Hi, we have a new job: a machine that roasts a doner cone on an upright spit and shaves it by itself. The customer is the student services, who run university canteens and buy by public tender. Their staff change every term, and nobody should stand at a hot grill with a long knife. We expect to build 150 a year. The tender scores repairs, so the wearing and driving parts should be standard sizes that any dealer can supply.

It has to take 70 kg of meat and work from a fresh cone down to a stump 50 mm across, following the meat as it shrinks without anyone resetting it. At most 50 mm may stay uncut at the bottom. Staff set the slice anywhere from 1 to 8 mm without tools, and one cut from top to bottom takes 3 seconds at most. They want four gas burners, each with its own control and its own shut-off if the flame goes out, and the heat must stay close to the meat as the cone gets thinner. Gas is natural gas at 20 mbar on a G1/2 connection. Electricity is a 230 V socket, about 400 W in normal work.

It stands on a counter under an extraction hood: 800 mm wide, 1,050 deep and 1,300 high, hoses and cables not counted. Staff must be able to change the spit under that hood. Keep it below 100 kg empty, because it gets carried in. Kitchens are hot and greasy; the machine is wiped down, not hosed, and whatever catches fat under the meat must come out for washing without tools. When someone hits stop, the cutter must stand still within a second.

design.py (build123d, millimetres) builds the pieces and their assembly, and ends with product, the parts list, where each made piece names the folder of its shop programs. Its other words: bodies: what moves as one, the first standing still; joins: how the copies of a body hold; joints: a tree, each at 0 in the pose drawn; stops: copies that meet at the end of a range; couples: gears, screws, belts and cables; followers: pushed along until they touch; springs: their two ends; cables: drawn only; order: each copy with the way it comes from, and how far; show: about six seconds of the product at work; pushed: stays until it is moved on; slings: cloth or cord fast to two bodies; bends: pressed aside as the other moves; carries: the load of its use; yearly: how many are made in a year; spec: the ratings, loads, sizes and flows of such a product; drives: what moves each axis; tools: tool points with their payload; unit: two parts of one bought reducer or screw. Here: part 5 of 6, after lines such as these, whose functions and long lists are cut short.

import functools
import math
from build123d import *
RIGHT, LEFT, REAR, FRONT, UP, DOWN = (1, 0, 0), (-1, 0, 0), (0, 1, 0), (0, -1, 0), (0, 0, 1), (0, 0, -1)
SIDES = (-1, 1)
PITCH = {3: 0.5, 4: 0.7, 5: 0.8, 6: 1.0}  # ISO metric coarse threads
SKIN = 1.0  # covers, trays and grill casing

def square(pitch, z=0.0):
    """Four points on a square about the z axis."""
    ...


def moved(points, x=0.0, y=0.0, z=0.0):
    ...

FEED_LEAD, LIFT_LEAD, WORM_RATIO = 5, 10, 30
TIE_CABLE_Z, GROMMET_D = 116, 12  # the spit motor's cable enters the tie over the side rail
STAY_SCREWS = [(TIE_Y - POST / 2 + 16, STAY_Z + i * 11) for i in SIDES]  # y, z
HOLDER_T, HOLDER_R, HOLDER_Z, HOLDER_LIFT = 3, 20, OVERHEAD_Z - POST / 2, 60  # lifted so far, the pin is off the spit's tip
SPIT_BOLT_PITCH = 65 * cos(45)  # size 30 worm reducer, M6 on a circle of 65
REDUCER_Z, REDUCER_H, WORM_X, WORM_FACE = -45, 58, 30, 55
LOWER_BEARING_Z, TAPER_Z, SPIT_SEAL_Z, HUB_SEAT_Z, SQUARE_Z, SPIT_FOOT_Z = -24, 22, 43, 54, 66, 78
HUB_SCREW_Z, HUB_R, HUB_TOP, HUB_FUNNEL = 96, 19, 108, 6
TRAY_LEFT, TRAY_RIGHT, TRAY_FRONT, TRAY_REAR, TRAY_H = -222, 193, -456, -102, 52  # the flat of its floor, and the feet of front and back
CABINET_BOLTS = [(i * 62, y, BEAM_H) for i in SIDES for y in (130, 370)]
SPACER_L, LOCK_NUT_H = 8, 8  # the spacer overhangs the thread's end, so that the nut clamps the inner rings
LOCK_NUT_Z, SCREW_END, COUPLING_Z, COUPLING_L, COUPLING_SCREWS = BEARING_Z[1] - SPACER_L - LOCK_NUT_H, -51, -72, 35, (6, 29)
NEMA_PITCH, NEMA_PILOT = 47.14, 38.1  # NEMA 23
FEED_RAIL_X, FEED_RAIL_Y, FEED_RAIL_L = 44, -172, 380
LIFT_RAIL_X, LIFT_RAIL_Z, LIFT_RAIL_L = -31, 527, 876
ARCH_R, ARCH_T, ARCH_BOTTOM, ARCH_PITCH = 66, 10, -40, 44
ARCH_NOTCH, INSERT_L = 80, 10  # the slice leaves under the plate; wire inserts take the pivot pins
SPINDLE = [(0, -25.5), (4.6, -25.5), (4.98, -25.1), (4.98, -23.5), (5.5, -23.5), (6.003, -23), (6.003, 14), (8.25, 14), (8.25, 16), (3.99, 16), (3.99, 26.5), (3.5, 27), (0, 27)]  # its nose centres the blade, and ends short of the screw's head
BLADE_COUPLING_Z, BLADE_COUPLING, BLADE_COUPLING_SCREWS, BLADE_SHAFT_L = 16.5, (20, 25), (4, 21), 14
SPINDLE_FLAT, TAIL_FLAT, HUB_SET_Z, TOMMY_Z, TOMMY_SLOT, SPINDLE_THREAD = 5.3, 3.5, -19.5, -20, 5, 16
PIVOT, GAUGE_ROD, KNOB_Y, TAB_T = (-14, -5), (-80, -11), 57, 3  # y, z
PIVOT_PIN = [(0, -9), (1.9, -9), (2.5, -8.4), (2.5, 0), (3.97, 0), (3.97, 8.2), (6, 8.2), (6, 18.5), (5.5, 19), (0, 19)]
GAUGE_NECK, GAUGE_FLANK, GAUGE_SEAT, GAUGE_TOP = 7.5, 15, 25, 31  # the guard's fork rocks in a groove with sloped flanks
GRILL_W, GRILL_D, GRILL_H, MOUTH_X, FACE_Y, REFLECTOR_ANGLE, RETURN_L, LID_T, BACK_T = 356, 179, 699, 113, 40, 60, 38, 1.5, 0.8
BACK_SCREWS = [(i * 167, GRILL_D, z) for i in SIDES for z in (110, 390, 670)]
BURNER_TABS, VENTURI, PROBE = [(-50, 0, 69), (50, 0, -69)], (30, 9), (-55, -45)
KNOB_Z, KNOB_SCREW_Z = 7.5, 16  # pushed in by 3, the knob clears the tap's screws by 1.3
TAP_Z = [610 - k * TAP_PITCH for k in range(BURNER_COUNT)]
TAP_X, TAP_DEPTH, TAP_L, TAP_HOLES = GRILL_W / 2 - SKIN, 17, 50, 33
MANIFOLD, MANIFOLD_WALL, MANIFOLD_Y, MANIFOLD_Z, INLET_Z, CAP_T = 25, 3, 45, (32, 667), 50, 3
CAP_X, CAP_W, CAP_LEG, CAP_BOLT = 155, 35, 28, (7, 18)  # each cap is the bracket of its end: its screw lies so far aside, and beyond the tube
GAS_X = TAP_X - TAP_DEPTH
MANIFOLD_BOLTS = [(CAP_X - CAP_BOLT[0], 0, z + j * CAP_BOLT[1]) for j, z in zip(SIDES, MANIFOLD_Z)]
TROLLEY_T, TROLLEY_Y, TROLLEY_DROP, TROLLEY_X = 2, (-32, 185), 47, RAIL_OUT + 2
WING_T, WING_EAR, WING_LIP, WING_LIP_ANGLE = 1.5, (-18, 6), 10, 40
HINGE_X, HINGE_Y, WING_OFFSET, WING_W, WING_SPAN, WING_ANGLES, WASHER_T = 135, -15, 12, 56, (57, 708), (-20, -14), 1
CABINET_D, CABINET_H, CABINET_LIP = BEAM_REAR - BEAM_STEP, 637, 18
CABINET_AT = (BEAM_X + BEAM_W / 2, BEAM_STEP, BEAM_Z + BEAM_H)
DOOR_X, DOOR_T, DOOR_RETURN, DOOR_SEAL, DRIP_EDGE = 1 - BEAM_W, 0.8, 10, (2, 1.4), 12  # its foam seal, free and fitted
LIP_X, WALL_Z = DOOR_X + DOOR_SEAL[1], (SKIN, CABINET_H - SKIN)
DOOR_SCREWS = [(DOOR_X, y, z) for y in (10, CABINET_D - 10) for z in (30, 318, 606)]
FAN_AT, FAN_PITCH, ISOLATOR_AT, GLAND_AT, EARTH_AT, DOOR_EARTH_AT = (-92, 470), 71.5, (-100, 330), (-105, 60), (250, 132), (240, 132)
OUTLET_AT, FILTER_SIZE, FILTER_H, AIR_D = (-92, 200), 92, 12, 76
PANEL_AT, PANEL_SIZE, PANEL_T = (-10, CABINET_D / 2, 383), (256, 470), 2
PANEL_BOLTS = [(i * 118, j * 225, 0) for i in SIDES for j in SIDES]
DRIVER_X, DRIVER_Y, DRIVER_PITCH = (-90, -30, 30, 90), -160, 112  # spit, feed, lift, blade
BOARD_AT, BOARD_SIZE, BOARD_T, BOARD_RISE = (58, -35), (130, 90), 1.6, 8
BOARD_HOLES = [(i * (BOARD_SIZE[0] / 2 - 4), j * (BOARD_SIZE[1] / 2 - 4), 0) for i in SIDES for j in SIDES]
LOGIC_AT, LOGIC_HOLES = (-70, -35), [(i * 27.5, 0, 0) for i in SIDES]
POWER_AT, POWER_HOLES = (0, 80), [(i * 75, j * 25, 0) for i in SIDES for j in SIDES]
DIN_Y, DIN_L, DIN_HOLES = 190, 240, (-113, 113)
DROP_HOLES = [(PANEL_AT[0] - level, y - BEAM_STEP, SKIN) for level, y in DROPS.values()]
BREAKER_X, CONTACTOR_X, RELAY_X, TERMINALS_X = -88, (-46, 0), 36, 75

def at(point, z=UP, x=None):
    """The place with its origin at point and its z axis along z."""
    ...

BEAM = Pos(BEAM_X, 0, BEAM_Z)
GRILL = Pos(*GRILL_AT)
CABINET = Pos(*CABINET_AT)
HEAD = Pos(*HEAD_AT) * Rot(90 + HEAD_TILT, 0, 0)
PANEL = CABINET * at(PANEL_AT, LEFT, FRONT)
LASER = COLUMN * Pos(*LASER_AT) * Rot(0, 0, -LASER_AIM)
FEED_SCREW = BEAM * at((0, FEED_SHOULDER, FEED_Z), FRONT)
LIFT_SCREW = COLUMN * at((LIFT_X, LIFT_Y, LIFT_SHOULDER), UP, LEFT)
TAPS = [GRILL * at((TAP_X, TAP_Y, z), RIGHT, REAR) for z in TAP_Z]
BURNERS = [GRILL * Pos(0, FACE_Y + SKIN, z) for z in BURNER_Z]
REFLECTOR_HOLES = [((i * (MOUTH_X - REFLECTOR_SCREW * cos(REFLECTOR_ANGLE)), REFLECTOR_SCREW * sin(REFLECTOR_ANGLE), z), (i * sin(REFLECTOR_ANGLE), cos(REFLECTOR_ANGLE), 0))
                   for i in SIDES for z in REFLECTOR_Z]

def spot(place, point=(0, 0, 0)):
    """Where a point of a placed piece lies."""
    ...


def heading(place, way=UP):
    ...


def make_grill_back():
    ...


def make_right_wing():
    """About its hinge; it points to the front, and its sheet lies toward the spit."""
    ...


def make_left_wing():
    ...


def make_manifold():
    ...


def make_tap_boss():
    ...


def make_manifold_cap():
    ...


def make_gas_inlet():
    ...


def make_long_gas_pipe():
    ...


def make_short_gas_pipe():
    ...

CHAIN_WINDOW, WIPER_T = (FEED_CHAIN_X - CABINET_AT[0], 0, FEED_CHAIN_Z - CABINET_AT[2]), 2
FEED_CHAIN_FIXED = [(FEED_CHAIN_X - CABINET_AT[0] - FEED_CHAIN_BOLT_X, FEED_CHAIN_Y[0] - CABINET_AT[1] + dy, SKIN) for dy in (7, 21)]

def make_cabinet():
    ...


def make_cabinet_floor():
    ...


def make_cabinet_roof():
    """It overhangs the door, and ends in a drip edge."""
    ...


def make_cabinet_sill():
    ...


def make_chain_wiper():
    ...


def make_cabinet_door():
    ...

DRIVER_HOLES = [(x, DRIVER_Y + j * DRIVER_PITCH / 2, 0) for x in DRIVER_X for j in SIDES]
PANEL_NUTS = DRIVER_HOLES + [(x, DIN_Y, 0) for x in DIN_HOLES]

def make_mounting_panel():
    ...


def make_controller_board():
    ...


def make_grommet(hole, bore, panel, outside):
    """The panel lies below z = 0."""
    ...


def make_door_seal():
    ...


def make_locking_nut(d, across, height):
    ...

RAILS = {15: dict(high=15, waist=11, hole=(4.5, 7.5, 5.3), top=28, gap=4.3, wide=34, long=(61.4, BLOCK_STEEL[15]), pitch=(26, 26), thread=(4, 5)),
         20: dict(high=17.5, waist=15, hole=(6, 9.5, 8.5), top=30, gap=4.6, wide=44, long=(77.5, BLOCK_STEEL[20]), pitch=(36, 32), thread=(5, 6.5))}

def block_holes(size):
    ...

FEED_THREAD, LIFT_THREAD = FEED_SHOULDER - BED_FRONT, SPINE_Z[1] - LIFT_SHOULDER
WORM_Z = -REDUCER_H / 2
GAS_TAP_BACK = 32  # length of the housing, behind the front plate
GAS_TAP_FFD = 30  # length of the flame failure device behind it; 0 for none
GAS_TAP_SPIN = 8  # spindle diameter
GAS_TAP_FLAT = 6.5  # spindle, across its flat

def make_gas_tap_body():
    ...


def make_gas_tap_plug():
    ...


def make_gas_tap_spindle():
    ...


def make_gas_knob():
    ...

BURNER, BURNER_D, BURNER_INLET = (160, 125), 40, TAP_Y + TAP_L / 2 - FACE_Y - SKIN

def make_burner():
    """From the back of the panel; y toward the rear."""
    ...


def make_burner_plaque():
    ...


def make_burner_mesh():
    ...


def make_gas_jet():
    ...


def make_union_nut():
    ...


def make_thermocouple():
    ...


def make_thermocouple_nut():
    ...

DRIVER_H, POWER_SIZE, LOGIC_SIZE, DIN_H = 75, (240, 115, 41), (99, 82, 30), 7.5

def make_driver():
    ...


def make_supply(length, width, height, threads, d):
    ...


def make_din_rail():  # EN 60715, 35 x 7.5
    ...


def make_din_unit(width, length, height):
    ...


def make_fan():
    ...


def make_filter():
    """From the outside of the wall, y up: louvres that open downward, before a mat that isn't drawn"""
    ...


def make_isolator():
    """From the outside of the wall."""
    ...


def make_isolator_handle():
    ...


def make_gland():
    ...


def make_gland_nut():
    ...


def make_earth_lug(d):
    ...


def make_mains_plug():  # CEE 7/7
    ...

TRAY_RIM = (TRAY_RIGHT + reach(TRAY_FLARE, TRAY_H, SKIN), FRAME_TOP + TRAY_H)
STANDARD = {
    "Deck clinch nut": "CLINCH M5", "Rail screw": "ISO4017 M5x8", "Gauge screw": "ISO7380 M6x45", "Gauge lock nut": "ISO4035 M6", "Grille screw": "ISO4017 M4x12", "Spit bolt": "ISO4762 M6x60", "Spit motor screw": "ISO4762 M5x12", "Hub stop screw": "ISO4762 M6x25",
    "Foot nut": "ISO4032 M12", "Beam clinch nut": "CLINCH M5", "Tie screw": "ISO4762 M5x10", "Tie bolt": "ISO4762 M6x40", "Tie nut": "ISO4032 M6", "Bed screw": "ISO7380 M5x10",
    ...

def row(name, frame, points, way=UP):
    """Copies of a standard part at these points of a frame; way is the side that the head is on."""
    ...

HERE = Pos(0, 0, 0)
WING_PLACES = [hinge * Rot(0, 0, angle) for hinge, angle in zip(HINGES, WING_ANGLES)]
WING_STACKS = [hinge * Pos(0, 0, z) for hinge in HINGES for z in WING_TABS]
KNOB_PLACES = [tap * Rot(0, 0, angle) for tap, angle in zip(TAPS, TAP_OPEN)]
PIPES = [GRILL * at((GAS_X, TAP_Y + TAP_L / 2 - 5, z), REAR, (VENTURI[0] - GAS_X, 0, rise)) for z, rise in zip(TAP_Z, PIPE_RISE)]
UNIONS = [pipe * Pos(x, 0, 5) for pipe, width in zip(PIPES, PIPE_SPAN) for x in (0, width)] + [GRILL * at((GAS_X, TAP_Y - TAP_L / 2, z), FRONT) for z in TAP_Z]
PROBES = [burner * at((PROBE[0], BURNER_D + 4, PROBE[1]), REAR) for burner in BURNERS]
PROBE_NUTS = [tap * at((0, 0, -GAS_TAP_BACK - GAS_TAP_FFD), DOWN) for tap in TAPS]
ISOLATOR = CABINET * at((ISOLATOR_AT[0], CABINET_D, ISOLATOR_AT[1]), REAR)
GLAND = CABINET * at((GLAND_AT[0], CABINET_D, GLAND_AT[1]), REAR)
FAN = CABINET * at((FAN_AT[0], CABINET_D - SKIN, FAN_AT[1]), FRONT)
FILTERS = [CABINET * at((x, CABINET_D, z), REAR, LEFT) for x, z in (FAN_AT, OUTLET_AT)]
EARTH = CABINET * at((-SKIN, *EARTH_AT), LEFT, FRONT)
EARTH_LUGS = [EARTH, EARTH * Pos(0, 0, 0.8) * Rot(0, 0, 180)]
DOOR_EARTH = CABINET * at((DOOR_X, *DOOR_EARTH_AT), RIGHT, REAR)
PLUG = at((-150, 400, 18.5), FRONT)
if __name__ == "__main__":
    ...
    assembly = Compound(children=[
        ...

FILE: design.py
        *[copy for place in BURNERS for copy in row("Burner stud", place, moved(BURNER_TABS, y=-SKIN), REAR)],  # Burner stud
        *[place * make_burner() for place in BURNERS],  # Burner
        *[place * make_burner_plaque() for place in BURNERS],  # Burner plaque
        *[place * make_burner_mesh() for place in BURNERS],  # Burner mesh
        *[place * at((VENTURI[0], BURNER_D + 22, VENTURI[1]), FRONT) * make_gas_jet() for place in BURNERS],  # Gas jet
        *[copy for place in BURNERS for copy in row("Burner nut", place, moved(BURNER_TABS, y=2), REAR)],  # Burner nut
        *[place * make_thermocouple() for place in PROBES],  # Thermocouple
        *[place * make_thermocouple_nut() for place in PROBE_NUTS],  # Thermocouple nut
        GRILL * Pos(GAS_X, MANIFOLD_Y, MANIFOLD_Z[0]) * make_manifold(),  # Manifold-1
        *[GRILL * at((CAP_X, 0, z), (0, 0, j), (j, 0, 0)) * make_manifold_cap() for j, z in zip(SIDES, MANIFOLD_Z)],  # Manifold cap
        *row("Manifold clinch nut", GRILL, moved(MANIFOLD_BOLTS, y=SKIN + CAP_T), REAR),  # Manifold clinch nut
        *row("Manifold screw", GRILL, MANIFOLD_BOLTS, FRONT),  # Manifold screw
        GRILL * at((GAS_X, MANIFOLD_Y + MANIFOLD / 2, INLET_Z), REAR) * make_gas_inlet(),  # Gas inlet-1
        *[GRILL * at((GAS_X, MANIFOLD_Y + MANIFOLD / 2, z), REAR) * make_tap_boss() for z in TAP_Z],  # Tap boss
        *[place * make_gas_tap_body() for place in TAPS],  # Gas tap
        *[place * make_gas_tap_plug() for place in KNOB_PLACES],  # Gas tap plug
        *[place * make_gas_tap_spindle() for place in KNOB_PLACES],  # Gas tap spindle
        *[place * make_gas_knob() for place in KNOB_PLACES],  # Gas knob
        *[copy for place in KNOB_PLACES for copy in row("Knob set screw", place, [(0, GAS_TAP_FLAT - GAS_TAP_SPIN / 2 + 12, KNOB_SCREW_Z)], REAR)],  # Knob set screw
        *[copy for place in TAPS for copy in row("Tap screw", place, [(i * TAP_HOLES / 2, 0, SKIN) for i in SIDES])],  # Tap screw
        *[place * make_long_gas_pipe() for place in PIPES[::3]],  # Long gas pipe
        *[place * make_short_gas_pipe() for place in PIPES[1:3]],  # Short gas pipe
        *[place * make_union_nut() for place in UNIONS],  # Union nut
        GRILL * Pos(0, GRILL_D, 0) * make_grill_back(),  # Grill back-1
        *row("Grill back screw", GRILL, moved(BACK_SCREWS, y=BACK_T), REAR),  # Grill back screw
        WING_PLACES[0] * make_left_wing(),  # Left wing-1
        WING_PLACES[1] * make_right_wing(),  # Right wing-1
        *[copy for place in WING_STACKS for copy in row("Wing washer", place, [(0, 0, -WASHER_T)])],  # Wing washer
        *[copy for place in WING_STACKS for copy in row("Wing spring washer", place, [(0, 0, WING_T)])],  # Wing spring washer
        *[copy for place in WING_STACKS for copy in row("Wing screw", place, [(0, 0, WING_T + 0.55)])],  # Wing screw
        *[place * at((0, 0, -WASHER_T - t), DOWN) * make_locking_nut(5, 8, 5.1) for place, t in zip(WING_STACKS, (TROLLEY_T, LID_T) * 2)],  # Wing nut
        # cabinet
        CABINET * make_cabinet(),  # Cabinet-1
        CABINET * make_cabinet_floor(),  # Cabinet floor-1
        CABINET * make_cabinet_roof(),  # Cabinet roof-1
        *[CABINET * Pos(LIP_X, 0, z - j * CABINET_LIP / 2) * make_cabinet_sill() for j, z in zip(SIDES, WALL_Z)],  # Cabinet sill
        CABINET * Pos(LIP_X, 0, 0) * make_door_seal(),  # Door seal-1
        CABINET * Pos(*CHAIN_WINDOW) * make_chain_wiper(),  # Chain wiper-1
        *[*row("Cabinet clinch nut", CABINET, moved(DOOR_SCREWS, x=DOOR_SEAL[1] + SKIN), RIGHT), *row("Cabinet clinch nut", CABINET, moved(FEED_CHAIN_FIXED, z=-SKIN), DOWN)],  # Cabinet clinch nut
        *row("Cabinet screw", BEAM, moved(CABINET_BOLTS, z=SKIN)),  # Cabinet screw
        *[CABINET * Pos(*p) * make_grommet(GROMMET_D, 8, SKIN, 16) for p in DROP_HOLES],  # Cabinet grommet
        *row("Stay screw", HERE, [(CABINET_AT[0] - SKIN, y, z) for y, z in STAY_SCREWS], LEFT),  # Stay screw
        CABINET * Pos(DOOR_X, 0, 0) * make_cabinet_door(),  # Cabinet door-1
        *row("Door screw", CABINET, moved(DOOR_SCREWS, x=-DOOR_T), LEFT),  # Door screw
        *row("Panel standoff", PANEL, moved(PANEL_BOLTS, z=PANEL_AT[0])),  # Panel standoff
        PANEL * make_mounting_panel(),  # Mounting panel-1
        *row("Panel clinch nut", PANEL, moved(PANEL_NUTS, z=-PANEL_T), DOWN),  # Panel clinch nut
        *row("Panel screw", PANEL, PANEL_BOLTS),  # Panel screw
        *row("Board standoff", PANEL, moved(BOARD_HOLES, *BOARD_AT, -PANEL_T)),  # Board standoff
        PANEL * Pos(*BOARD_AT, BOARD_RISE) * make_controller_board(),  # Controller board-1
        *row("Board screw", PANEL, moved(BOARD_HOLES, *BOARD_AT, BOARD_RISE + BOARD_T)),  # Board screw
        PANEL * Pos(DRIVER_X[0], DRIVER_Y, 0) * make_driver(),  # Stepper driver-1
        PANEL * Pos(DRIVER_X[1], DRIVER_Y, 0) * make_driver(),  # Feed driver-1
        PANEL * Pos(DRIVER_X[2], DRIVER_Y, 0) * make_driver(),  # Servo drive-1
        PANEL * Pos(DRIVER_X[3], DRIVER_Y, 0) * make_driver(),  # Blade drive-1
        *row("Driver screw", PANEL, moved(DRIVER_HOLES, z=3)),  # Driver screw
        PANEL * Pos(*POWER_AT, 0) * make_supply(*POWER_SIZE, POWER_HOLES, 4),  # Drive supply-1
        PANEL * Pos(*LOGIC_AT, 0) * make_supply(*LOGIC_SIZE, LOGIC_HOLES, 3),  # Logic supply-1
        *row("Supply screw", PANEL, moved(POWER_HOLES, *POWER_AT, -PANEL_T), DOWN),  # Supply screw
        *row("Logic supply screw", PANEL, moved(LOGIC_HOLES, *LOGIC_AT, -PANEL_T), DOWN),  # Logic supply screw
        PANEL * Pos(0, DIN_Y, 0) * make_din_rail(),  # DIN rail-1
        *row("DIN rail screw", PANEL, [(x, DIN_Y, 1) for x in DIN_HOLES]),  # DIN rail screw
        PANEL * Pos(BREAKER_X, DIN_Y, 0) * make_din_unit(36, 85, 75),  # Circuit breaker-1
        *[PANEL * Pos(x, DIN_Y, 0) * make_din_unit(45, 78, 75) for x in CONTACTOR_X],  # Contactor
        PANEL * Pos(RELAY_X, DIN_Y, 0) * make_din_unit(22.5, 88, 95),  # Safety relay-1
        PANEL * Pos(TERMINALS_X, DIN_Y, 0) * make_din_unit(50, 70, 50),  # Power terminals-1
        FAN * make_fan(),  # Fan-1
        *[place * make_filter() for place in FILTERS],  # Air filter
        *row("Fan screw", FILTERS[0], square(FAN_PITCH, FILTER_H)),  # Fan screw
        *row("Outlet screw", FILTERS[1], square(FAN_PITCH, FILTER_H)),  # Outlet screw
        *row("Outlet nut", FILTERS[1], square(FAN_PITCH, -SKIN), DOWN),  # Outlet nut
        ISOLATOR * make_isolator(),  # Isolator-1
        ISOLATOR * make_isolator_handle(),  # Isolator handle-1
        GLAND * make_gland(),  # Mains gland-1
        GLAND * at((0, 0, -SKIN), DOWN) * make_gland_nut(),  # Mains gland nut-1
        *row("Earth stud", EARTH, [(0, 0, -SKIN)]),  # Earth stud
        *[place * make_earth_lug(5) for place in EARTH_LUGS],  # Earth lug
        *row("Earth nut", EARTH, [(0, 0, 1.6)]),  # Earth nut
        *row("Door earth screw", DOOR_EARTH, [(0, 0, -DOOR_T)], DOWN),  # Door earth screw
        DOOR_EARTH * make_earth_lug(4),  # Door earth lug-1
        *row("Door earth nut", DOOR_EARTH, [(0, 0, 0.8)]),  # Door earth nut
        PLUG * make_mains_plug(),  # Mains plug-1
    ])


# ======== The product
def one(*names):
    return [f"{name}-1" for name in names]


def some(name, first, last=None):
    """Copies 1 to first, or first to last."""
    return [f"{name}-{k}" for k in (range(first, last + 1) if last else range(1, first + 1))]


def pick(name, *numbers):
    return [f"{name}-{k}" for k in numbers]


def put(copies, way=UP, travel=60):
    return {"put": copies, "from": list(way), "travel": travel}


def led(copies, *path):
    return {"put": copies, "path": [list(move) for move in path]}


def swung(step, about, axis):
    """It leaves its place by a slight tilt."""
    return {**step, "turn": {"at": list(about), "axis": list(axis), "angle": 3}}


def built(name, steps, way=UP, travel=60, path=None):
    """A group that is built aside and then put in."""
    return [{"group": name, "steps": steps}, led(["@" + name], *path) if path else put(["@" + name], way, travel)]


def paired(name, count, travel=30):
    """Screws that go in from the left and from the right."""
    return [put(some(name, count // 2), LEFT, travel), put(some(name, count // 2 + 1, count), RIGHT, travel)]


def screw_steps(k, axis, place, thread):
    """Ball screw k with its nut block, bearings and coupling."""
    tip, tail, side = heading(place), heading(place, DOWN), heading(place, RIGHT)
    fixed = [put(one(f"{axis} bearing block")), *(put(pick("Fixed bearing outer", j) + pick("Fixed bearing inner", j), tail, 30) for j in (2 * k - 1, 2 * k)), put(pick("Bearing retainer", k), tail, 20),
             put(some("Retainer screw", 4 * k - 3, 4 * k), tail, 20), put(pick("Buffer", 2 * k - 1), tip, 20)]
    return [put(one(f"{axis} screw", f"{axis} nut")), put(pick("Nut block", k), tail, thread + 80), put(some("Ball nut screw", 4 * k - 3, 4 * k), tip, 30), *built(f"{axis} fixed end", fixed, tail, 80),
            put(pick("Screw spacer", k), tail, 50), put(pick("Screw lock nut", k), tail, 50), put(one(f"{axis} coupling"), tail, 30), put(pick("Coupling set screw", 2 * k), side, 20),
            put(pick("Floating bearing outer", k) + pick("Floating bearing inner", k), tip, 20), put(pick("Screw circlip", k), tip, 20)]


TO_HAND, TO_MEAT, HEAD_UP = heading(HEAD), heading(HEAD, DOWN), heading(HEAD, REAR)
FRAME_STEPS = [
    put(some("Side rail", 2)), put(some("Front leg", 2) + some("Leg", 4), DOWN), put(some("Upright", 6)), put(some("Cross tube", 4), UP, 120), *built("front tie", [put(one("Front tie")), put(some("Tie sleeve", 2), DOWN, 30)], LEFT), put(one("Rear tie"), LEFT),
    put(one("Tie flange"), LEFT), put(one("Drive plate"), DOWN, 180), *built("deck", [put(one("Deck")), put(some("Tray catch", 3, 4), FRONT, 20), put(some("Deck clinch nut", 6), DOWN, 20)]), put(one("Post")), put(one("Overhead rear")),
    put(one("Overhead diagonal")), put(one("Overhead front")), put(one("Holder bracket"), RIGHT), put(one("Holder bush")), *built("stay", [put(one("Post stay")), put(some("Stay clinch nut", 2), RIGHT, 15)], FRONT),
    put(some("Tube plug", 6), DOWN, 20), put(some("Tube plug", 7, 8), FRONT, 20), put(some("Grille nut", 2), RIGHT, 20), put(some("Grille nut", 3, 4), LEFT, 20),
    put(one("Grille"), FRONT), put(some("Grille screw", 2), RIGHT, 20), put(some("Grille screw", 3, 4), LEFT, 20)]
SPIT_SHAFT_STEPS = [put(one("Spit shaft")), put(one("Taper bearing cup", "Taper bearing cone"), DOWN, 150), put(one("Spit sleeve"), DOWN, 150),
                    put(one("Spit bearing outer", "Spit bearing inner"), DOWN, 100), put(one("Spit circlip"), DOWN, 100)]
SPIT_DRIVE_STEPS = [put(one("Spit housing")), *built("spit shaft", SPIT_SHAFT_STEPS, UP, 160), put(one("Spit seal")), put(one("Spit key"), RIGHT, 20),
                    put(one("Reducer case", "Reducer wheel", "Reducer worm"), DOWN, 70), put(one("Spit motor", "Spit motor shaft"), REAR, 30), put(some("Spit motor screw", 4), REAR, 90)]
BASE_STEPS = [*FRAME_STEPS, *built("spit drive", SPIT_DRIVE_STEPS, DOWN, 260), put(some("Spit bolt", 4), UP, 100), put(one("Left rail", "Right rail")),
              led(some("Rail stop", 2), (0, 0, 9), (0, -150, 0)), led(some("Rail screw", 2), (0, 0, 10), (0, -30, 0))]
BED_STEPS = [put(one("Feed bed")), put(some("Dowel", 2), UP, 20), put(some("Dowel", 3, 4), FRONT, 20), put(some("Feed rail", 2)), put(some("Feed rail screw", 14)), put(pick("Feed block", 2, 4), FRONT, 200), put(pick("Feed block", 1, 3), FRONT, 120),
             put(some("Switch spacer", 4)), put(some("Limit switch", 2)), put(some("Switch screw", 4)), *built("feed screw", screw_steps(1, "Feed", FEED_SCREW, FEED_THREAD)), put(some("Bearing block screw", 2), UP, 80),
             put(one("Feed carriage")), put(some("Feed block screw", 16)), put(some("Nut block screw", 2), FRONT, 80),
             *built("feed motor", [put(one("Feed motor plate")), put(one("Feed motor", "Feed motor shaft"), REAR, 30), put(some("Feed motor screw", 4), REAR, 90)], REAR, 40),
             put(some("Motor plate screw", 2), REAR, 100), put(pick("Coupling set screw", 1), RIGHT, 70)]
BEAM_STEPS = [put(one("Beam channel")), put(some("Foot nut", 2), DOWN), put(some("Beam clinch nut", 4), LEFT, 20), put(some("Beam clinch nut", 5, 8), DOWN, 20), *built("bed", BED_STEPS, UP, 100),
              put(some("Bed screw", 4), DOWN), *built("end block", [put(one("End block")), put(pick("Buffer", 2), REAR, 20)], FRONT, 40), put(some("End block screw", 2), DOWN),
              put(some("Levelling foot", 2), DOWN, 30)]
SPINDLE_STEPS = [put(one("Spindle")), put(one("Blade coupling"), TO_HAND, 30), put(pick("Spindle set screw", 1), HEAD_UP, 20)]
ARCH_STEPS = [put(one("Arch plate")), *paired("Pivot insert", 2), put(one("Spindle seal"), TO_MEAT, 20)]
HEAD_STEPS = [put(one("Head housing")), *(put(pick("Spindle bearing outer", k) + pick("Spindle bearing inner", k), TO_MEAT, 30) for k in (2, 1)), *built("spindle", SPINDLE_STEPS, TO_HAND, 80),
              put(one("Blade motor", "Blade motor shaft"), TO_HAND, 30), put(some("Blade motor screw", 4), TO_HAND, 90), put(pick("Spindle set screw", 2), HEAD_UP, 40), *built("arch", ARCH_STEPS, TO_MEAT, 40),
              *built("blade hub", [put(one("Blade hub")), put(one("Drive pin"), TO_MEAT, 20)], TO_MEAT, 40), put(one("Hub set screw"), RIGHT, 70), put(one("Deflector"), TO_MEAT, 30), put(some("Arch screw", 4), TO_MEAT, 50)]
GAUGE_STEPS = [put(one("Gauge screw")), put(one("Gauge knob"), TO_MEAT, 50), put(one("Gauge spring"), TO_MEAT, 50), put(one("Gauge lock nut"), TO_MEAT, 20)]
LASER_STEPS = [put(one("Laser case")), put(pick("Laser cable bush", 1), heading(LASER, FRONT), 15), put(one("Laser window"), heading(LASER, REAR), 15), put(one("Laser sensor"), UP, 30)]
GUARD_STEPS = [put(one("Guard")), put(one("Guard tab"), TO_HAND), put(one("Gauge rod"), TO_MEAT), *paired("Gauge rod screw", 2)]

ARM_STEPS = [put(one("Arm")), put(one("Arm cap"), LEFT), put(one("Arm end"), RIGHT), put(pick("Root gusset", 1), DOWN), put(pick("Root gusset", 2)), put(one("Arm root", "Laser shelf"), REAR),
             put(one("Right head cheek", "Left head cheek")), put(one("Chin plate"), TO_HAND), put(one("Arm cable bush") + pick("Laser cable bush", 2), REAR, 20),
             *built("head", HEAD_STEPS, HEAD_UP, 100), put(some("Head shim", 2), HEAD_UP, 60), *paired("Housing screw", 6), put(one("Motor hood"), HEAD_UP, 130), *paired("Hood screw", 4), *built("gauge", GAUGE_STEPS, TO_HAND, 30),
             put(one("Tip plate"), RIGHT), put(some("Tip plate screw", 2), RIGHT, 20), *built("laser", LASER_STEPS), put(one("Laser lid")), put(some("Laser screw", 2))]
SCREEN_STEPS = [put(one("Screen box")), put(some("Display stud", 4), FRONT, 20), put(one("Screen overlay"), FRONT), put(one("Display seal") + some("Display spacer", 4), REAR, 70),
                put(one("Touchscreen", "Touchscreen glass"), REAR, 80), put(some("Display nut", 4), REAR, 70),
                put(one("Stop button body", "Stop button head"), FRONT), put(one("Stop button nut"), REAR, 70), put(one("Stop button contacts"), REAR, 70)]
COLUMN_STEPS = [
    put(one("Spine")), put(some("Dowel", 5, 6), UP, 20), put(one("Spine cable bush"), REAR), put(one("Lift rail"), FRONT), put(some("Lift rail screw", 15), FRONT), put(pick("Lift block", 1), UP, 200), put(pick("Lift block", 2), UP, 120), put(some("Switch spacer", 5, 8), FRONT),
    put(some("Limit switch", 3, 4), FRONT), put(some("Switch screw", 5, 8), FRONT), *built("lift screw", screw_steps(2, "Lift", LIFT_SCREW, LIFT_THREAD), FRONT, 80), put(some("Bearing block screw", 3, 4), FRONT, 80),
    *built("servo", [put(one("Servo plate")), put(one("Lift servo", "Lift servo shaft"), DOWN, 40), put(some("Servo screw", 4), DOWN, 130)], DOWN, 160), put(some("Servo plate screw", 2), FRONT, 90),
    put(pick("Coupling set screw", 3), LEFT), put(one("Coupling shroud"), FRONT, 70), put(some("Shroud screw", 2), FRONT, 70), *built("lift carriage", [put(one("Lift carriage")), put(some("Dowel", 7, 8), FRONT, 20)], FRONT), put(some("Lift block screw", 8), FRONT), put(some("Nut block screw", 3, 4)),
    *built("top plate", [put(one("Top plate")), put(pick("Buffer", 4), DOWN, 20)]), put(some("Spine top screw", 4)), put(one("Floor plate"), DOWN), put(one("Column foot"), DOWN),
    put(some("Spine foot screw", 4), DOWN), put(some("Floor plate screw", 2), UP, 40), put(one("Column terminals"), FRONT), put(some("Junction screw", 2), UP, 30), 
    *built("chain bracket", [put(one("Chain bracket")), put(some("Bracket clinch nut", 2), REAR, 15)], LEFT), put(some("Chain bracket screw", 2), LEFT), put(one("Lift chain"), FRONT, 80), put(some("Lift chain screw", 2) + some("Carriage chain screw", 2), FRONT), *built("arm", ARM_STEPS, FRONT, 200),
    put(some("Arm screw", 4), REAR, 90), *built("front cover", [put(one("Front cover")), put(some("Column clinch nut", 4), REAR, 20)], FRONT, 170),
    *built("rear cover", [put(one("Rear cover")), put(some("Column clinch nut", 5, 7), LEFT, 20), put(one("Lip strip"), FRONT, 20)], REAR, 90),
    put(pick("Column cover screw", 1, 2, 6, 7), LEFT, 20), put(pick("Column cover screw", 3, 8), RIGHT, 20), put(pick("Column cover screw", 4, 5, 9, 10), REAR, 20), put(one("Column cap")), put(some("Cap screw", 2)),
    put(some("Shield spacer", 3), RIGHT, 20), put(one("Shield strip"), RIGHT, 20), put(some("Shield screw", 3), RIGHT, 20), 
    *built("screen back", [put(one("Screen back")), put(some("Screen clinch nut", 2), UP, 15), put(some("Screen clinch nut", 3, 4), DOWN, 15), put(one("Screen grommet"), FRONT, 20)], FRONT),
    put(some("Screen back screw", 4), FRONT), *built("screen", SCREEN_STEPS, FRONT), put(some("Screen box screw", 2), DOWN, 20), put(some("Screen box screw", 3, 4), UP, 20)]
PANEL_STEPS = [put(one("Mounting panel")), put(some("Board standoff", 4) + some("Panel clinch nut", 10), RIGHT, 20), put(one("Drive supply", "Logic supply"), LEFT), put(some("Supply screw", 4) + some("Logic supply screw", 2), RIGHT, 20),
               put(one("Stepper driver", "Feed driver", "Servo drive", "Blade drive", "DIN rail", "Controller board"), LEFT), put(some("Driver screw", 8) + some("DIN rail screw", 2) + some("Board screw", 4), LEFT, 90),
               put(one("Circuit breaker", "Safety relay", "Power terminals") + some("Contactor", 2), LEFT)]
CABINET_STEPS = [put(one("Cabinet")), put(one("Cabinet floor"), DOWN), put(some("Cabinet sill", 2), LEFT), put(one("Cabinet roof")), led(some("Cabinet clinch nut", 3), (5, 0, 0), (0, 30, 0), (-30, 0, 0)),
                 led(some("Cabinet clinch nut", 4, 6), (5, 0, 0), (0, -30, 0), (-30, 0, 0)), put(some("Cabinet clinch nut", 7, 8), DOWN, 20), put(some("Panel standoff", 4) + one("Earth stud"), RIGHT, 20),
                 put(pick("Earth lug", 1), LEFT, 160), put(pick("Earth lug", 2), LEFT, 160), put(one("Earth nut"), LEFT, 160), put(one("Mains gland"), REAR), put(one("Mains gland nut"), FRONT, 30),
                 put(one("Chain wiper"), FRONT, 20), put(pick("Air filter", 2), REAR, 20), put(some("Outlet screw", 4), REAR, 30), put(some("Outlet nut", 4), FRONT, 20)]
GRILL_SIDE_STEPS = {side: [put(one(f"{side} grill side")), put(some("Grill clinch nut", k, k + 2), REFLECTOR_HOLES[k - 1][1], 15), put(some("Grill clinch nut", k + 6, k + 8), FRONT, 15)] for side, k in (("Left", 1), ("Right", 4))}
MANIFOLD_STEPS = [put(one("Manifold")), put(pick("Manifold cap", 1), DOWN), put(pick("Manifold cap", 2)), put(one("Gas inlet") + some("Tap boss", 4), REAR), put(some("Manifold clinch nut", 2), REAR, 15), put(some("Union nut", 9, 12), REAR, 20),
                  *(put(pick("Gas tap", k) + pick("Gas tap plug", k) + pick("Gas tap spindle", k), REAR) for k in range(1, 5))]
BURNER_STEPS = [put(one("Burner panel")), put(some("Burner stud", 8), FRONT, 20), *(put(pick("Burner", k) + pick("Burner plaque", k) + pick("Burner mesh", k) + pick("Gas jet", k), REAR) for k in range(1, 5)),
                put(some("Burner nut", 8), REAR), put(some("Thermocouple", 4), REAR)]
GAS_PIPES = ("Long gas pipe-1", "Short gas pipe-1", "Short gas pipe-2", "Long gas pipe-2")
GRILL_STEPS = [
    put(one("Trolley")), *built("left side", GRILL_SIDE_STEPS["Left"]), *built("right side", GRILL_SIDE_STEPS["Right"]), put(one("Grill lid")),
    *built("manifold", MANIFOLD_STEPS, path=[(-22.5, 0, 0), (0, 40, 0), (-22.5, 0, 0), (0, 160, 0)]), put(some("Manifold screw", 2), FRONT, 20), put(some("Tap screw", 8), RIGHT, 20), put(some("Gas knob", 4), RIGHT, 30),
    *(put(pick("Knob set screw", k), heading(place, REAR), 25) for k, place in enumerate(KNOB_PLACES, 1)), put(some("Thermocouple nut", 4), LEFT, 20),
    *built("burners", BURNER_STEPS, FRONT, 180), put(some("Reflector screw", 3), [-v for v in REFLECTOR_HOLES[0][1]], 20), put(some("Reflector screw", 4, 6), [-v for v in REFLECTOR_HOLES[3][1]], 20),
    *(step for k, pipe in enumerate(GAS_PIPES, 1)
      for step in built(f"pipe {k}", [put([pipe]), put(some("Union nut", 2 * k - 1, 2 * k), FRONT, 20)], path=[(0, 10, 0), (-15, 0, 0), (0, 80, 0)])),
    put(one("Grill back"), REAR), put(some("Grill back screw", 6), REAR, 20), put(some("Wing washer", 4), UP, 15), put(one("Left wing", "Right wing"), FRONT, 40), put(some("Wing spring washer", 4), UP, 15),
    *(step for i, k in zip(SIDES, (1, 3))
      for step in (led(pick("Wing screw", k, k + 1), (0, 0, 20), (60 * i, 0, 0)), led(pick("Wing nut", k), (0, 0, -10), (0, -30, 0)), led(pick("Wing nut", k + 1), (0, 0, -10), (60 * i, 0, 0)))),
    *(step for k, way in zip(range(1, 5), (RIGHT, RIGHT, LEFT, LEFT)) for step in built(f"roller {k}", [put(pick("Roller", k)), put(pick("Roller pin", k), way, 30)], DOWN, 50)), *paired("Roller screw", 4)]
DOOR_STEPS = [put(one("Cabinet door")), put(one("Door earth screw"), LEFT, 20), put(one("Door earth lug"), RIGHT, 20), put(one("Door earth nut"), RIGHT, 20)]
THROUGH_DOOR = ((0, 0, 45), (-160, 0, 0))
TRAY_STEPS = [put(one("Tray")), put(one("Tray front", "Tray back")), put(some("Tray catch", 2), DOWN, 20)]
SPIT_STEPS = [put(one("Spit")), put(one("Spit tip"), UP, 20), put(one("Disc collar"), DOWN, 70), put(one("Meat disc"), UP, 730), put(one("Meat stack"), UP, 730)]
ORDER = [
    *built("base", BASE_STEPS), *built("beam", BEAM_STEPS, LEFT, 200), put(some("Tie bolt", 2), UP, 90), put(some("Tie nut", 2), DOWN, 15), put(some("Tie screw", 4), RIGHT, 15),
    led(one("Beam grommet"), (-50, 0, 0), (0, 0, 60)), *built("beam cover", [put(one("Beam cover")), put(some("Beam brush", 2), DOWN, 50)]), put(some("Beam cover screw", 2)), put(pick("Beam cover screw", 3), LEFT, 20), put(pick("Beam cover screw", 4), RIGHT, 20), put(one("Beam end plate"), FRONT),
    put(some("End plate screw", 4), FRONT), put(some("Saddle cheek", 2), UP, 80), put(some("Dowel", 9, 10), LEFT, 20), put(some("Dowel", 13, 14), RIGHT, 20), put(some("Cheek screw", 3), LEFT, 20), put(some("Cheek screw", 7, 9), RIGHT, 20),
    *built("column", COLUMN_STEPS, UP, 60), put(some("Dowel", 11, 12), LEFT, 20), put(some("Dowel", 15, 16), RIGHT, 20), put(some("Cheek screw", 4, 6), LEFT, 20), put(some("Cheek screw", 10, 12), RIGHT, 20),
    *built("cabinet", CABINET_STEPS, UP, 60), led(some("Cabinet screw", 4) + some("Cabinet grommet", 4), *THROUGH_DOOR), led(some("Stay screw", 2), (-20, 0, 0), (0, 0, -30), (-140, 0, 0)),
    {"put": one("Feed chain"), "in_place": "threaded"}, put(some("Feed chain screw", 2), REAR, 20), led(some("Chain foot screw", 2), *THROUGH_DOOR), *built("panel", PANEL_STEPS, LEFT, 160), put(some("Panel screw", 4), LEFT, 30),
    led(one("Fan"), (0, -25, 0), (-120, 0, 0)), put(pick("Air filter", 1), REAR, 20), put(some("Fan screw", 4), REAR, 30), led(one("Isolator"), (0, -30, 0), (-90, 0, 0)), put(one("Isolator handle"), REAR, 20),
    put(one("Door seal"), LEFT, 20), {"group": "door", "steps": DOOR_STEPS}, swung(led(["@door"], (0, 0, -DRIP_EDGE), (-60, 0, 0)), spot(CABINET, (DOOR_X, 0, CABINET_H)), REAR),
    put(some("Door screw", 6), LEFT, 20), put(one("Mains plug"), REAR, 100),
    *built("pan", [put(one("Drip pan")), put(one("Pan back", "Pan collar"))], UP, 70), put(one("Hub")),
    *built("grill", GRILL_STEPS, REAR, 350), led(some("Rail stop", 3, 4), (0, 0, 9), (0, 40, 0)), led(one("Lock nut"), (0, -30, 0)), put(one("Grill lock body", "Grill lock plunger"), UP, 30),
    {"group": "tray", "steps": TRAY_STEPS}, swung(put(["@tray"], FRONT, 420), (0, TRAY_REAR + SKIN, TRAY_RIM[1]), LEFT), led(one("Tray insert"), (0, -19, 24), (0, 0, 40), (0, -420, 0)),
    put(one("Blade"), TO_MEAT, 20), put(one("Blade screw"), TO_MEAT, 30), *built("guard", GUARD_STEPS, path=[[12.5 * v for v in HEAD_UP], [70 * v for v in TO_MEAT]]), *paired("Pivot pin", 2),
    *built("spit", SPIT_STEPS, path=[(0, 0, HUB_TOP - SPIT_FOOT_Z + 2), (160, 0, 0)]), put(one("Hub stop screw"), RIGHT, 30), put(one("Hub thumb screw"), LEFT, 30),
    *built("holder pin", [put(one("Holder pin")), put(one("Spit tip bush"), DOWN, 20)], UP, HOLDER_LIFT), put(one("Tongs"))]


def copies_of(steps):
    return [copy for step in steps for copy in (copies_of(step["steps"]) if "steps" in step else step["put"]) if copy[0] != "@"]


def spinning(k, axis, motor):
    return (one(f"{axis} screw", f"{axis} coupling", motor) + some("Fixed bearing inner", 2 * k - 1, 2 * k) + some("Coupling set screw", 2 * k - 1, 2 * k)
            + [f"{name}-{k}" for name in ("Screw spacer", "Screw lock nut", "Floating bearing inner", "Screw circlip")])


def riding(k, axis):
    return one(f"{axis} nut", f"{axis} carriage") + pick("Nut block", k) + some("Ball nut screw", 4 * k - 3, 4 * k) + some("Nut block screw", 2 * k - 1, 2 * k)


# Each copy belongs to the first body here that names it.
MOVING = {
    "feed screw": spinning(1, "Feed", "Feed motor shaft"),
    "lift screw": spinning(2, "Lift", "Lift servo shaft"),
    "blade": one("Blade", "Blade screw", "Blade hub", "Drive pin", "Hub set screw", "Spindle", "Blade coupling", "Blade motor shaft") + some("Spindle set screw", 2) + some("Spindle bearing inner", 2),
    "guard": copies_of(GUARD_STEPS),
    "gauge knob": one("Gauge knob"),
    "stop button": one("Stop button head"),
    "arm": copies_of(ARM_STEPS) + riding(2, "Lift") + some("Lift block", 2) + some("Lift block screw", 8) + some("Arm screw", 4) + some("Carriage chain screw", 2) + some("Pivot pin", 2) + some("Dowel", 7, 8),
    "column": copies_of(COLUMN_STEPS) + riding(1, "Feed") + some("Feed block", 4) + some("Feed block screw", 16) + some("Saddle cheek", 2) + some("Cheek screw", 12) + some("Feed chain screw", 2) + some("Dowel", 9, 16),
    "spit": one("Spit shaft", "Taper bearing cone", "Spit bearing inner", "Spit circlip", "Spit key", "Reducer wheel", "Hub", "Hub stop screw", "Hub thumb screw") + copies_of(SPIT_STEPS),
    "worm": one("Reducer worm", "Spit motor shaft"),
    "holder pin": one("Holder pin", "Spit tip bush"),
    "grill lock": one("Grill lock plunger"),
    "left wing": one("Left wing"),
    "right wing": one("Right wing"),
    **{f"roller {k}": pick("Roller", k) for k in range(1, 5)},
    **{f"gas tap {k}": pick("Gas tap plug", k) for k in range(1, 5)},
    **{f"gas knob {k}": pick("Gas tap spindle", k) + pick("Gas knob", k) + pick("Knob set screw", k) for k in range(1, 5)},
    "grill": copies_of(GRILL_STEPS) + one("Grill lock body", "Lock nut"),
}
OWNER = {copy: body for body, copies in reversed(MOVING.items()) for copy in copies}
BODIES = {"frame": one("Deck"), **{body: [copy for copy in copies if OWNER[copy] == body] for body, copies in MOVING.items()}}

STAINLESS, ALUMINIUM = "stainless steel 304", "aluminium 6061-T6"


def made(material, finish, *names):
    return {name: {"folder": name.lower().replace(" ", "_"), "material": material, "finish": finish} for name in names}


def thread(d, start, way, length, male=False, pitch=None):
    return {"male": male, "d": d, "pitch": pitch or PITCH[d], "from": list(start), "to": [p + length * w for p, w in zip(start, way)]}


def threads(d, points, way, length):
    return [thread(d, p, way, length) for p in points]


def unit(name, material, finish, grams, *tapping, **more):
    return {"bought": name, "material": material, "finish": finish, "grams": grams, **({"threads": list(tapping)} if tapping else {}), **more}


ORIGIN = (0, 0, 0)
STEPPER = "NEMA stepper motor 23, 56 x 76, D shaft 8, 1.9 N m, 2.8 A"
FEED_STEPPER = "closed-loop stepper motor NEMA 23, 56 x 94, D shaft 8, 1.9 N m, 2.8 A, with encoder"
SERVO_MOTOR = "servo motor 60 mm, 48 V 200 W, 0.64 N m, 3000 rpm, with encoder and 24 V spring-applied brake"
BRUSHLESS = "brushless motor 56 mm, 48 V 135 W, 0.37 N m, 3500 rpm, with Hall sensors"
WORM_GEAR = "worm gearbox size 30, 30:1, 20 N m, hollow shaft 14, NEMA 23 input"
GAS_TAP = "gas tap M10x1, flame failure, spindle 8, 5 kW"
GAS_BURNER = "ceramic infrared gas burner 2.7 kW, 160 x 125, with mesh and natural gas jet"
STOP_BUTTON = "emergency stop button 16 mm, 30 mm head, twist release, 2 NC on push-on tabs"
GRILL_LOCK = "index plunger M12x1.5, long body, pin 6, travel 8, lobed knob"
TOUCHSCREEN = "touchscreen 4.3 inch, 480 x 272, RS-485, 24 V 3 W"
ISOLATING = "rotary isolator switch 230 V 16 A, 2 poles, for a 22 mm hole"


def ball_screw(axis, lead, length, grams):
    name = f"ball screw and nut 16 x {lead}, thread {length:.0f} long"
    return {f"{axis} screw": unit(name, "bearing steel", "bright steel", grams, thread(12, (0, 0, -36), UP, 14, True, 1)),
            f"{axis} nut": unit(name, "bearing steel", "grey steel", 220)}


def guide(axis, size, length, rail_grams, block_grams):
    name = f"profile rail and carriage {size}, standard, {length} long"
    return {f"{axis} rail": unit(name, "bearing steel", "ground steel", rail_grams),
            f"{axis} block": unit(name, "bearing steel", "ground steel", block_grams, *threads(RAILS[size]["thread"][0], block_holes(size), DOWN, RAILS[size]["thread"][1]))}


PIECES = {
    **made(STAINLESS, "stainless steel", "Side rail", "Front leg", "Leg", "Upright", "Cross tube", "Front tie", "Rear tie", "Tie flange", "Post", "Overhead rear", "Overhead diagonal", "Overhead front",
           "Holder bracket", "Holder bush", "Holder pin", "Post stay", "Drive plate", "Deck", "Spit shaft", "Hub", "Spit", "Spit tip", "Meat disc", "Left rail", "Right rail", "Drip pan", "Pan collar",
           "Tray", "Tray insert", "Beam channel", "Beam end plate", "Beam cover", "Saddle cheek", "Bearing retainer", "Screw spacer", "Chain bracket", "Front cover", "Rear cover", "Column cap",
           "Shield strip", "Screen back", "Screen box", "Arm", "Arm cap", "Arm end", "Arm root", "Tip plate", "Right head cheek", "Left head cheek", "Chin plate", "Spindle", "Blade hub", "Blade screw",
           "Motor hood", "Guard", "Guard tab", "Gauge rod", "Pivot pin", "Gauge spring", "Gauge knob", "Trolley", "Roller pin", "Left grill side", "Right grill side", "Grill lid", "Burner panel",
           "Manifold", "Manifold cap", "Tap boss", "Gas inlet", "Coupling shroud", "Grill back", "Left wing", "Right wing", "Cabinet", "Cabinet door",
           "Cabinet floor", "Cabinet roof", "Cabinet sill", "Tray front", "Tray back", "Tray catch", "Pan back", "Disc collar", "Root gusset", "Laser shelf", "Head shim"),
    **made(STAINLESS, "black paint", "Grille"),
    **made("stainless steel 420", "ground steel", "Blade"),
    **made(ALUMINIUM, "aluminium", "Spit housing", "Spit sleeve", "Feed bed", "End block", "Feed carriage", "Feed bearing block", "Feed motor plate", "Nut block", "Column foot", "Floor plate", "Top plate",
           "Lift carriage", "Lift bearing block", "Servo plate", "Laser case", "Laser lid", "Head housing", "Deflector", "Arch plate"),
    **made("aluminium 6063-T6", "aluminium", "Spine"),
    **made("aluminium 5052-H32", "aluminium", "Mounting panel"),
    **made("acetal (POM)", "black plastic", "Roller"),
    **made("copper", "copper", "Long gas pipe", "Short gas pipe"),
    **made("rubber EPDM", "black rubber", "Chain wiper"),
    **made("PET", "#565c70 plastic", "Screen overlay"),
    **made("FR4", "green", "Controller board"),
    # Self-clinching parts are of the hardened kind for stainless sheet. Set screws, and all screws of the head, have a locking patch.
    **{name: {"bought": spec, "material": "stainless steel", "finish": "stainless steel"} for name, spec in STANDARD.items()},
    "Wing washer": {"bought": STANDARD["Wing washer"], "material": "brass", "finish": "brass"},
    "Wing nut": unit("all-metal lock nut ISO 7042 M5", "stainless steel", "stainless steel", 1.4, thread(5, ORIGIN, UP, 5.1)),
    "Screw lock nut": unit("ball screw lock nut M12x1, 19 x 8, with locking screw", "steel", "black steel", 12, thread(12, ORIGIN, UP, LOCK_NUT_H, False, 1)),
    "Grille nut": unit("stainless blind rivet nut M4, flat head, sheet 0.5-3", "stainless steel", "stainless steel", 1.4, thread(4, (0, 0, -5.5), DOWN, 4.5)),
    "Pivot insert": unit("wire thread insert DIN 8140 M5 x 10", "stainless steel", "stainless steel", 0.6, thread(5, ORIGIN, UP, INSERT_L), thread(6, ORIGIN, UP, INSERT_L, True, PITCH[5])),
    "Display spacer": unit("spacer sleeve 3.2 x 6 x 5", "aluminium", "aluminium", 0.3),
    "Display seal": unit("self-adhesive bezel gasket for a 4.3 inch display, 1.5 thick", "foam", "black rubber", 0.5),
    "Door seal": unit("self-adhesive closed-cell EPDM foam tape 15 x 2, 1.9 m", "foam", "black rubber", 9),
    "Lip strip": unit("self-adhesive strip brush, black nylon, bristles 25, 980 long", "PA6", "black plastic", 70, flexible=True),
    "Beam brush": unit("self-adhesive strip brush, black nylon, bristles 18, 495 long", "PA6", "black plastic", 25, flexible=True),
    "Air filter": unit("louvred filter for an 80 mm fan, with mat, IP54", "ABS V0", "grey plastic", 60),
    "Arm cable bush": unit("oval cable bush 20 x 13, 12 long", "PA6", "black plastic", 0.6),
    "Laser window": unit("sensor window 40 x 18 x 1, toughened glass", "glass", "clear", 1.8),
    "Switch spacer": unit("spacer sleeve 3.2 x 6 x 4", "aluminium", "aluminium", 0.2),
    **{f"{use} bearing {part}": {"bought": f"BEARING {size}"} for use, size in (("Spit", 6005), ("Fixed", 6001), ("Floating", 6000), ("Spindle", 6001)) for part in ("outer", "inner")},
    "Taper bearing cup": unit("taper roller bearing 32005, 25 x 47 x 15", "bearing steel", "ground steel", 35),
    "Taper bearing cone": unit("taper roller bearing 32005, 25 x 47 x 15", "bearing steel", "ground steel", 75),
    "Spit seal": unit("shaft seal 30 x 47 x 7, FKM", "rubber FKM", "brown rubber", 12),
    "Spindle seal": unit("shaft seal 15 x 26 x 7, food-grade FKM", "rubber FKM", "brown rubber", 4),
    "Spit circlip": unit("external circlip DIN 471 25 x 1.2", "spring steel", "black steel", 1.9, flexible=True),
    "Screw circlip": unit("external circlip DIN 471 10 x 1", "spring steel", "black steel", 0.4, flexible=True),
    "Spit key": unit("parallel key DIN 6885 A 5 x 5 x 36", "steel C45", "bright steel", 7),
    "Tube plug": unit("tube plug 25 x 25, ribbed", "LDPE", "black plastic", 4),
    "Levelling foot": unit("levelling foot M12 x 20, rubber base 74, 250 kg", "steel stud in a rubber base", "black rubber", 210, thread(12, (0, 0, 46), UP, 20, True, 1.75)),
    "Rail stop": unit("stainless male-female spacer M5 x 30, stud 8", "stainless steel", "stainless steel", 13, thread(5, ORIGIN, DOWN, 8, True)),
    "Hub thumb screw": unit("knurled thumb screw M6 x 17, high head", "stainless steel", "stainless steel", 38, thread(6, ORIGIN, UP, 17, True)),
    "Shield spacer": unit("spacer sleeve 4.3 x 8 x 4", "stainless steel", "stainless steel", 1),
    "Tie sleeve": unit("spacer sleeve 6.4 x 10 x 25", "stainless steel 304", "stainless steel", 9),
    "Spit tip bush": unit("wrapped composite bush 8 x 10 x 12, PTFE-lined", "bronze", "bronze", 2.5),
    "Beam grommet": unit("rubber grommet for a 12 mm hole, 12 x 8, 2 mm panel", "rubber", "black rubber", 0.95, flexible=True),
    "Cabinet grommet": unit("rubber grommet for a 12 mm hole, 12 x 8, 1 mm panel", "rubber", "black rubber", 0.87, flexible=True),
    "Spine cable bush": unit("cable bush for a 25 mm hole, bore 23, 44 long", "PA6", "black plastic", 4),
    "Laser cable bush": unit("rubber cable bush for a 5 mm hole, bore 3", "rubber EPDM", "black rubber", 0.1),
    "Screen grommet": unit("rubber grommet for a 20 mm hole, 20 x 15, 1.5 mm panel", "rubber", "black rubber", 1.9, flexible=True),
    "Buffer": unit("rubber buffer 10 x 10 with M4 stud", "rubber NR", "black rubber", 3, thread(4, ORIGIN, DOWN, 8, True)),
    **guide("Feed", 15, FEED_RAIL_L, 550, 180), **guide("Lift", 20, LIFT_RAIL_L, 1940, 300),
    **ball_screw("Feed", FEED_LEAD, FEED_THREAD, 630), **ball_screw("Lift", LIFT_LEAD, LIFT_THREAD, 1160),
    "Feed coupling": unit("jaw coupling 30 x 35, bores 8 and 10, 7.5 N m", "aluminium", "aluminium", 50, *threads(4, [(5, 0, z) for z in COUPLING_SCREWS], RIGHT, 10)),
    "Lift coupling": unit("jaw coupling 30 x 35, bores 14 and 10, 7.5 N m", "aluminium", "aluminium", 46, *threads(4, [(7, 0, z) for z in COUPLING_SCREWS], RIGHT, 8)),
    "Blade coupling": unit("jaw coupling 20 x 25, bores 8 and 8, 5 N m", "aluminium", "aluminium", 15, *threads(3, [(0, 4, z) for z in BLADE_COUPLING_SCREWS], REAR, 6)),
    "Spit motor": unit(STEPPER, "laminated steel", "black paint", 1030), "Spit motor shaft": unit(STEPPER, "stainless steel 303", "ground steel", 20),
    "Feed motor": unit(FEED_STEPPER, "laminated steel", "black paint", 1120), "Feed motor shaft": unit(FEED_STEPPER, "stainless steel 303", "ground steel", 20),
    "Lift servo": unit(SERVO_MOTOR, "laminated steel", "black paint", 1230), "Lift servo shaft": unit(SERVO_MOTOR, "steel", "ground steel", 70),
    "Blade motor": unit(BRUSHLESS, "laminated steel", "black paint", 640), "Blade motor shaft": unit(BRUSHLESS, "steel", "ground steel", 20),
    "Reducer case": unit(WORM_GEAR, "die-cast aluminium", "#2f5d9b paint", 800, *threads(6, square(SPIT_BOLT_PITCH), DOWN, 13), *threads(5, [(WORM_X + p[0], WORM_FACE, WORM_Z + p[1]) for p in square(NEMA_PITCH)], FRONT, 9)),
    "Reducer wheel": unit(WORM_GEAR, "bronze", "bronze", 290), "Reducer worm": unit(WORM_GEAR, "steel", "ground steel", 110),
    "Limit switch": unit("inductive proximity switch 8 x 8 x 40, side-sensing, 2 mm, 24 V PNP", "brass", "nickel", 15),
    "Feed chain": unit("fully enclosed drag chain 17 x 35, radius 45, with end brackets", "PA6-GF30", "black plastic", 240, flexible=True),
    "Lift chain": unit("drag chain 13 x 21, radius 40, with end brackets", "PA6-GF30", "black plastic", 130, flexible=True),
    "Gas tap": unit(GAS_TAP, "aluminium", "aluminium", 115, *(thread(10, (i * TAP_L / 2, 0, -TAP_DEPTH), (-i, 0, 0), 9, True, 1) for i in SIDES),
                    *threads(4, [(i * TAP_HOLES / 2, 0, 0) for i in SIDES], DOWN, 4), thread(8, (0, 0, -GAS_TAP_BACK - GAS_TAP_FFD), UP, 7, False, 1)),
    "Gas tap plug": unit(GAS_TAP, "brass", "brass", 14), "Gas tap spindle": unit(GAS_TAP, "steel", "zinc steel", 11),
    "Gas knob": unit("gas tap knob 38, for a D spindle 8 x 6.5, with a brass M4 insert", "bakelite", "black plastic", 22, thread(4, (0, 3, KNOB_SCREW_Z), REAR, 12)),
    "Burner": unit(GAS_BURNER, "stainless steel 430", "grey steel", 380, thread(10, (VENTURI[0], BURNER_INLET, VENTURI[1]), FRONT, 9, True, 1), thread(6, (PROBE[0], BURNER_D + 4, PROBE[1]), FRONT, 5)),
    "Burner plaque": unit(GAS_BURNER, "ceramic", "#9a8a80 paint", 190), "Burner mesh": unit(GAS_BURNER, "heat-resistant steel", "stainless steel", 45), "Gas jet": unit(GAS_BURNER, "brass", "brass", 2),
    "Union nut": unit("union nut M10x1 with olive, for a 6 mm pipe", "brass", "brass", 7, thread(10, (0, 0, -7), UP, 7, False, 1)),
    "Thermocouple": unit("flame thermocouple M6, 450 long", "brass", "brass", 14, thread(6, ORIGIN, DOWN, 8, True)),
    "Thermocouple nut": unit("thermocouple nut M8x1", "brass", "brass", 4, thread(8, ORIGIN, DOWN, 6, True, 1)),
    "Grill lock body": unit(GRILL_LOCK, "stainless steel", "stainless steel", 62, thread(12, ORIGIN, DOWN, 9.2, True, 1.5)), "Grill lock plunger": unit(GRILL_LOCK, "steel pin with a PA6 knob", "black plastic", 26),
    "Touchscreen": unit(TOUCHSCREEN, "FR4", "dark grey plastic", 110), "Touchscreen glass": unit(TOUCHSCREEN, "glass", "white plastic", 20),
    "Stop button body": unit(STOP_BUTTON, "PA6", "black plastic", 5, thread(16, (0, 0, -9.5), UP, 9, True, 1)), "Stop button head": unit(STOP_BUTTON, "PA6", "red plastic", 6),
    "Stop button nut": unit(STOP_BUTTON, "PA6", "grey plastic", 1.5, thread(16, (0, 0, -5.9), UP, 3.9, False, 1)), "Stop button contacts": unit(STOP_BUTTON, "PA6", "grey plastic", 5),
    "Laser sensor": unit("laser distance sensor, class 1, 50 to 500 mm, 24 V, 0 to 10 V output, 44 x 25 x 20", "die-cast aluminium", "black paint", 35),
    "Column terminals": unit("pluggable terminal block, 14 ways, keyed plugs, 24 V 2 A", "PA6", "grey plastic", 30),
    "Stepper driver": unit("stepper driver 48 V 4.2 A, step and direction, ready output", "aluminium", "black paint", 230),
    "Feed driver": unit("closed-loop stepper driver 48 V 4.2 A, step and direction, torque limit, ready output", "aluminium", "black paint", 240),
    "Servo drive": unit("servo drive 48 V 10 A, 20 A peak, step and direction, ready output, brake chopper", "aluminium", "black paint", 280),
    "Blade drive": unit("brushless motor drive 48 V 8 A, Hall inputs, electric braking, ready output", "aluminium", "black paint", 240),
    "Drive supply": unit("enclosed power supply 48 V 1000 W, 21 A, fanless, 240 x 115 x 41", "aluminium", "aluminium", 1740, *threads(4, POWER_HOLES, UP, 5)),
    "Logic supply": unit("enclosed power supply 24 V 50 W, 2.2 A, 99 x 82 x 30", "aluminium", "aluminium", 230, *threads(3, LOGIC_HOLES, UP, 5)),
    "DIN rail": unit("top-hat rail EN 60715 35 x 7.5, 240 long", "galvanised steel", "zinc steel", 80),
    "Circuit breaker": unit("miniature circuit breaker 230 V 10 A, 2 poles", "PA6 V0", "white plastic", 200),
    "Contactor": unit("contactor 48 V DC 32 A, 24 V coil, with mirror contact", "PA6 V0", "grey plastic", 300),
    "Safety relay": unit("safety relay 24 V, 2 channels, 2 NO at once and 2 NO delayed 0.1 to 3 s, monitored reset with feedback loop", "PA6 V0", "yellow plastic", 160),
    "Power terminals": unit("rail terminal blocks 4 mm2, 32 A, 8 ways", "PA6 V0", "grey plastic", 80),
    "Fan": unit("fan 24 V 2 W, 80 x 25, with M4 inserts", "PBT", "black plastic", 80, *threads(4, square(FAN_PITCH), UP, 12)),
    "Isolator": unit(ISOLATING, "PA6 V0", "grey plastic", 90, thread(22, ORIGIN, UP, 7, True, 1)), "Isolator handle": unit(ISOLATING, "PA6", "red plastic", 20, thread(22, ORIGIN, UP, 8, False, 1)),
    "Mains gland": unit("cable gland M20 x 1.5, for 6 to 12 mm", "PA6", "grey plastic", 9, thread(20, ORIGIN, DOWN, 9, True, 1.5)),
    "Mains gland nut": unit("gland lock nut M20 x 1.5", "PA6", "grey plastic", 2, thread(20, ORIGIN, UP, 5, False, 1.5)),
    "Earth lug": unit("ring terminal M5, 1.5 mm2", "copper", "tin", 1), "Door earth lug": unit("ring terminal M4, 1.5 mm2", "copper", "tin", 1),
    "Mains plug": unit("mains plug CEE 7/7, 230 V 16 A, earthed", "PVC", "black plastic", 45),
    "Meat stack": unit("doner meat stack, nearly cut down", "meat", "#c98a55 paint", 5600, prop=True),
    "Tongs": unit("serving tongs 180", "stainless steel", "stainless steel", 65, prop=True),
}
PIECES["Arch plate"]["threads"] = [thread(6, (0, KNOB_Y, 0), DOWN, ARCH_T), *(thread(6, (i * ARCH_R, *PIVOT), (-i, 0, 0), INSERT_L + 1, False, PITCH[5]) for i in SIDES)]
PIECES["Gauge knob"]["threads"] = [thread(6, (0, 0, GAUGE_SEAT), UP, GAUGE_TOP - GAUGE_SEAT)]
PIECES["Pivot pin"]["threads"] = [thread(5, (0, 0, PIVOT_PIN[0][1]), UP, 8, True)]
# The blade's screw and its hole are cut left-handed; a listed thread has no hand
PIECES["Spindle"]["threads"] = [thread(6, (0, 0, SPINDLE[0][1]), UP, SPINDLE_THREAD)]
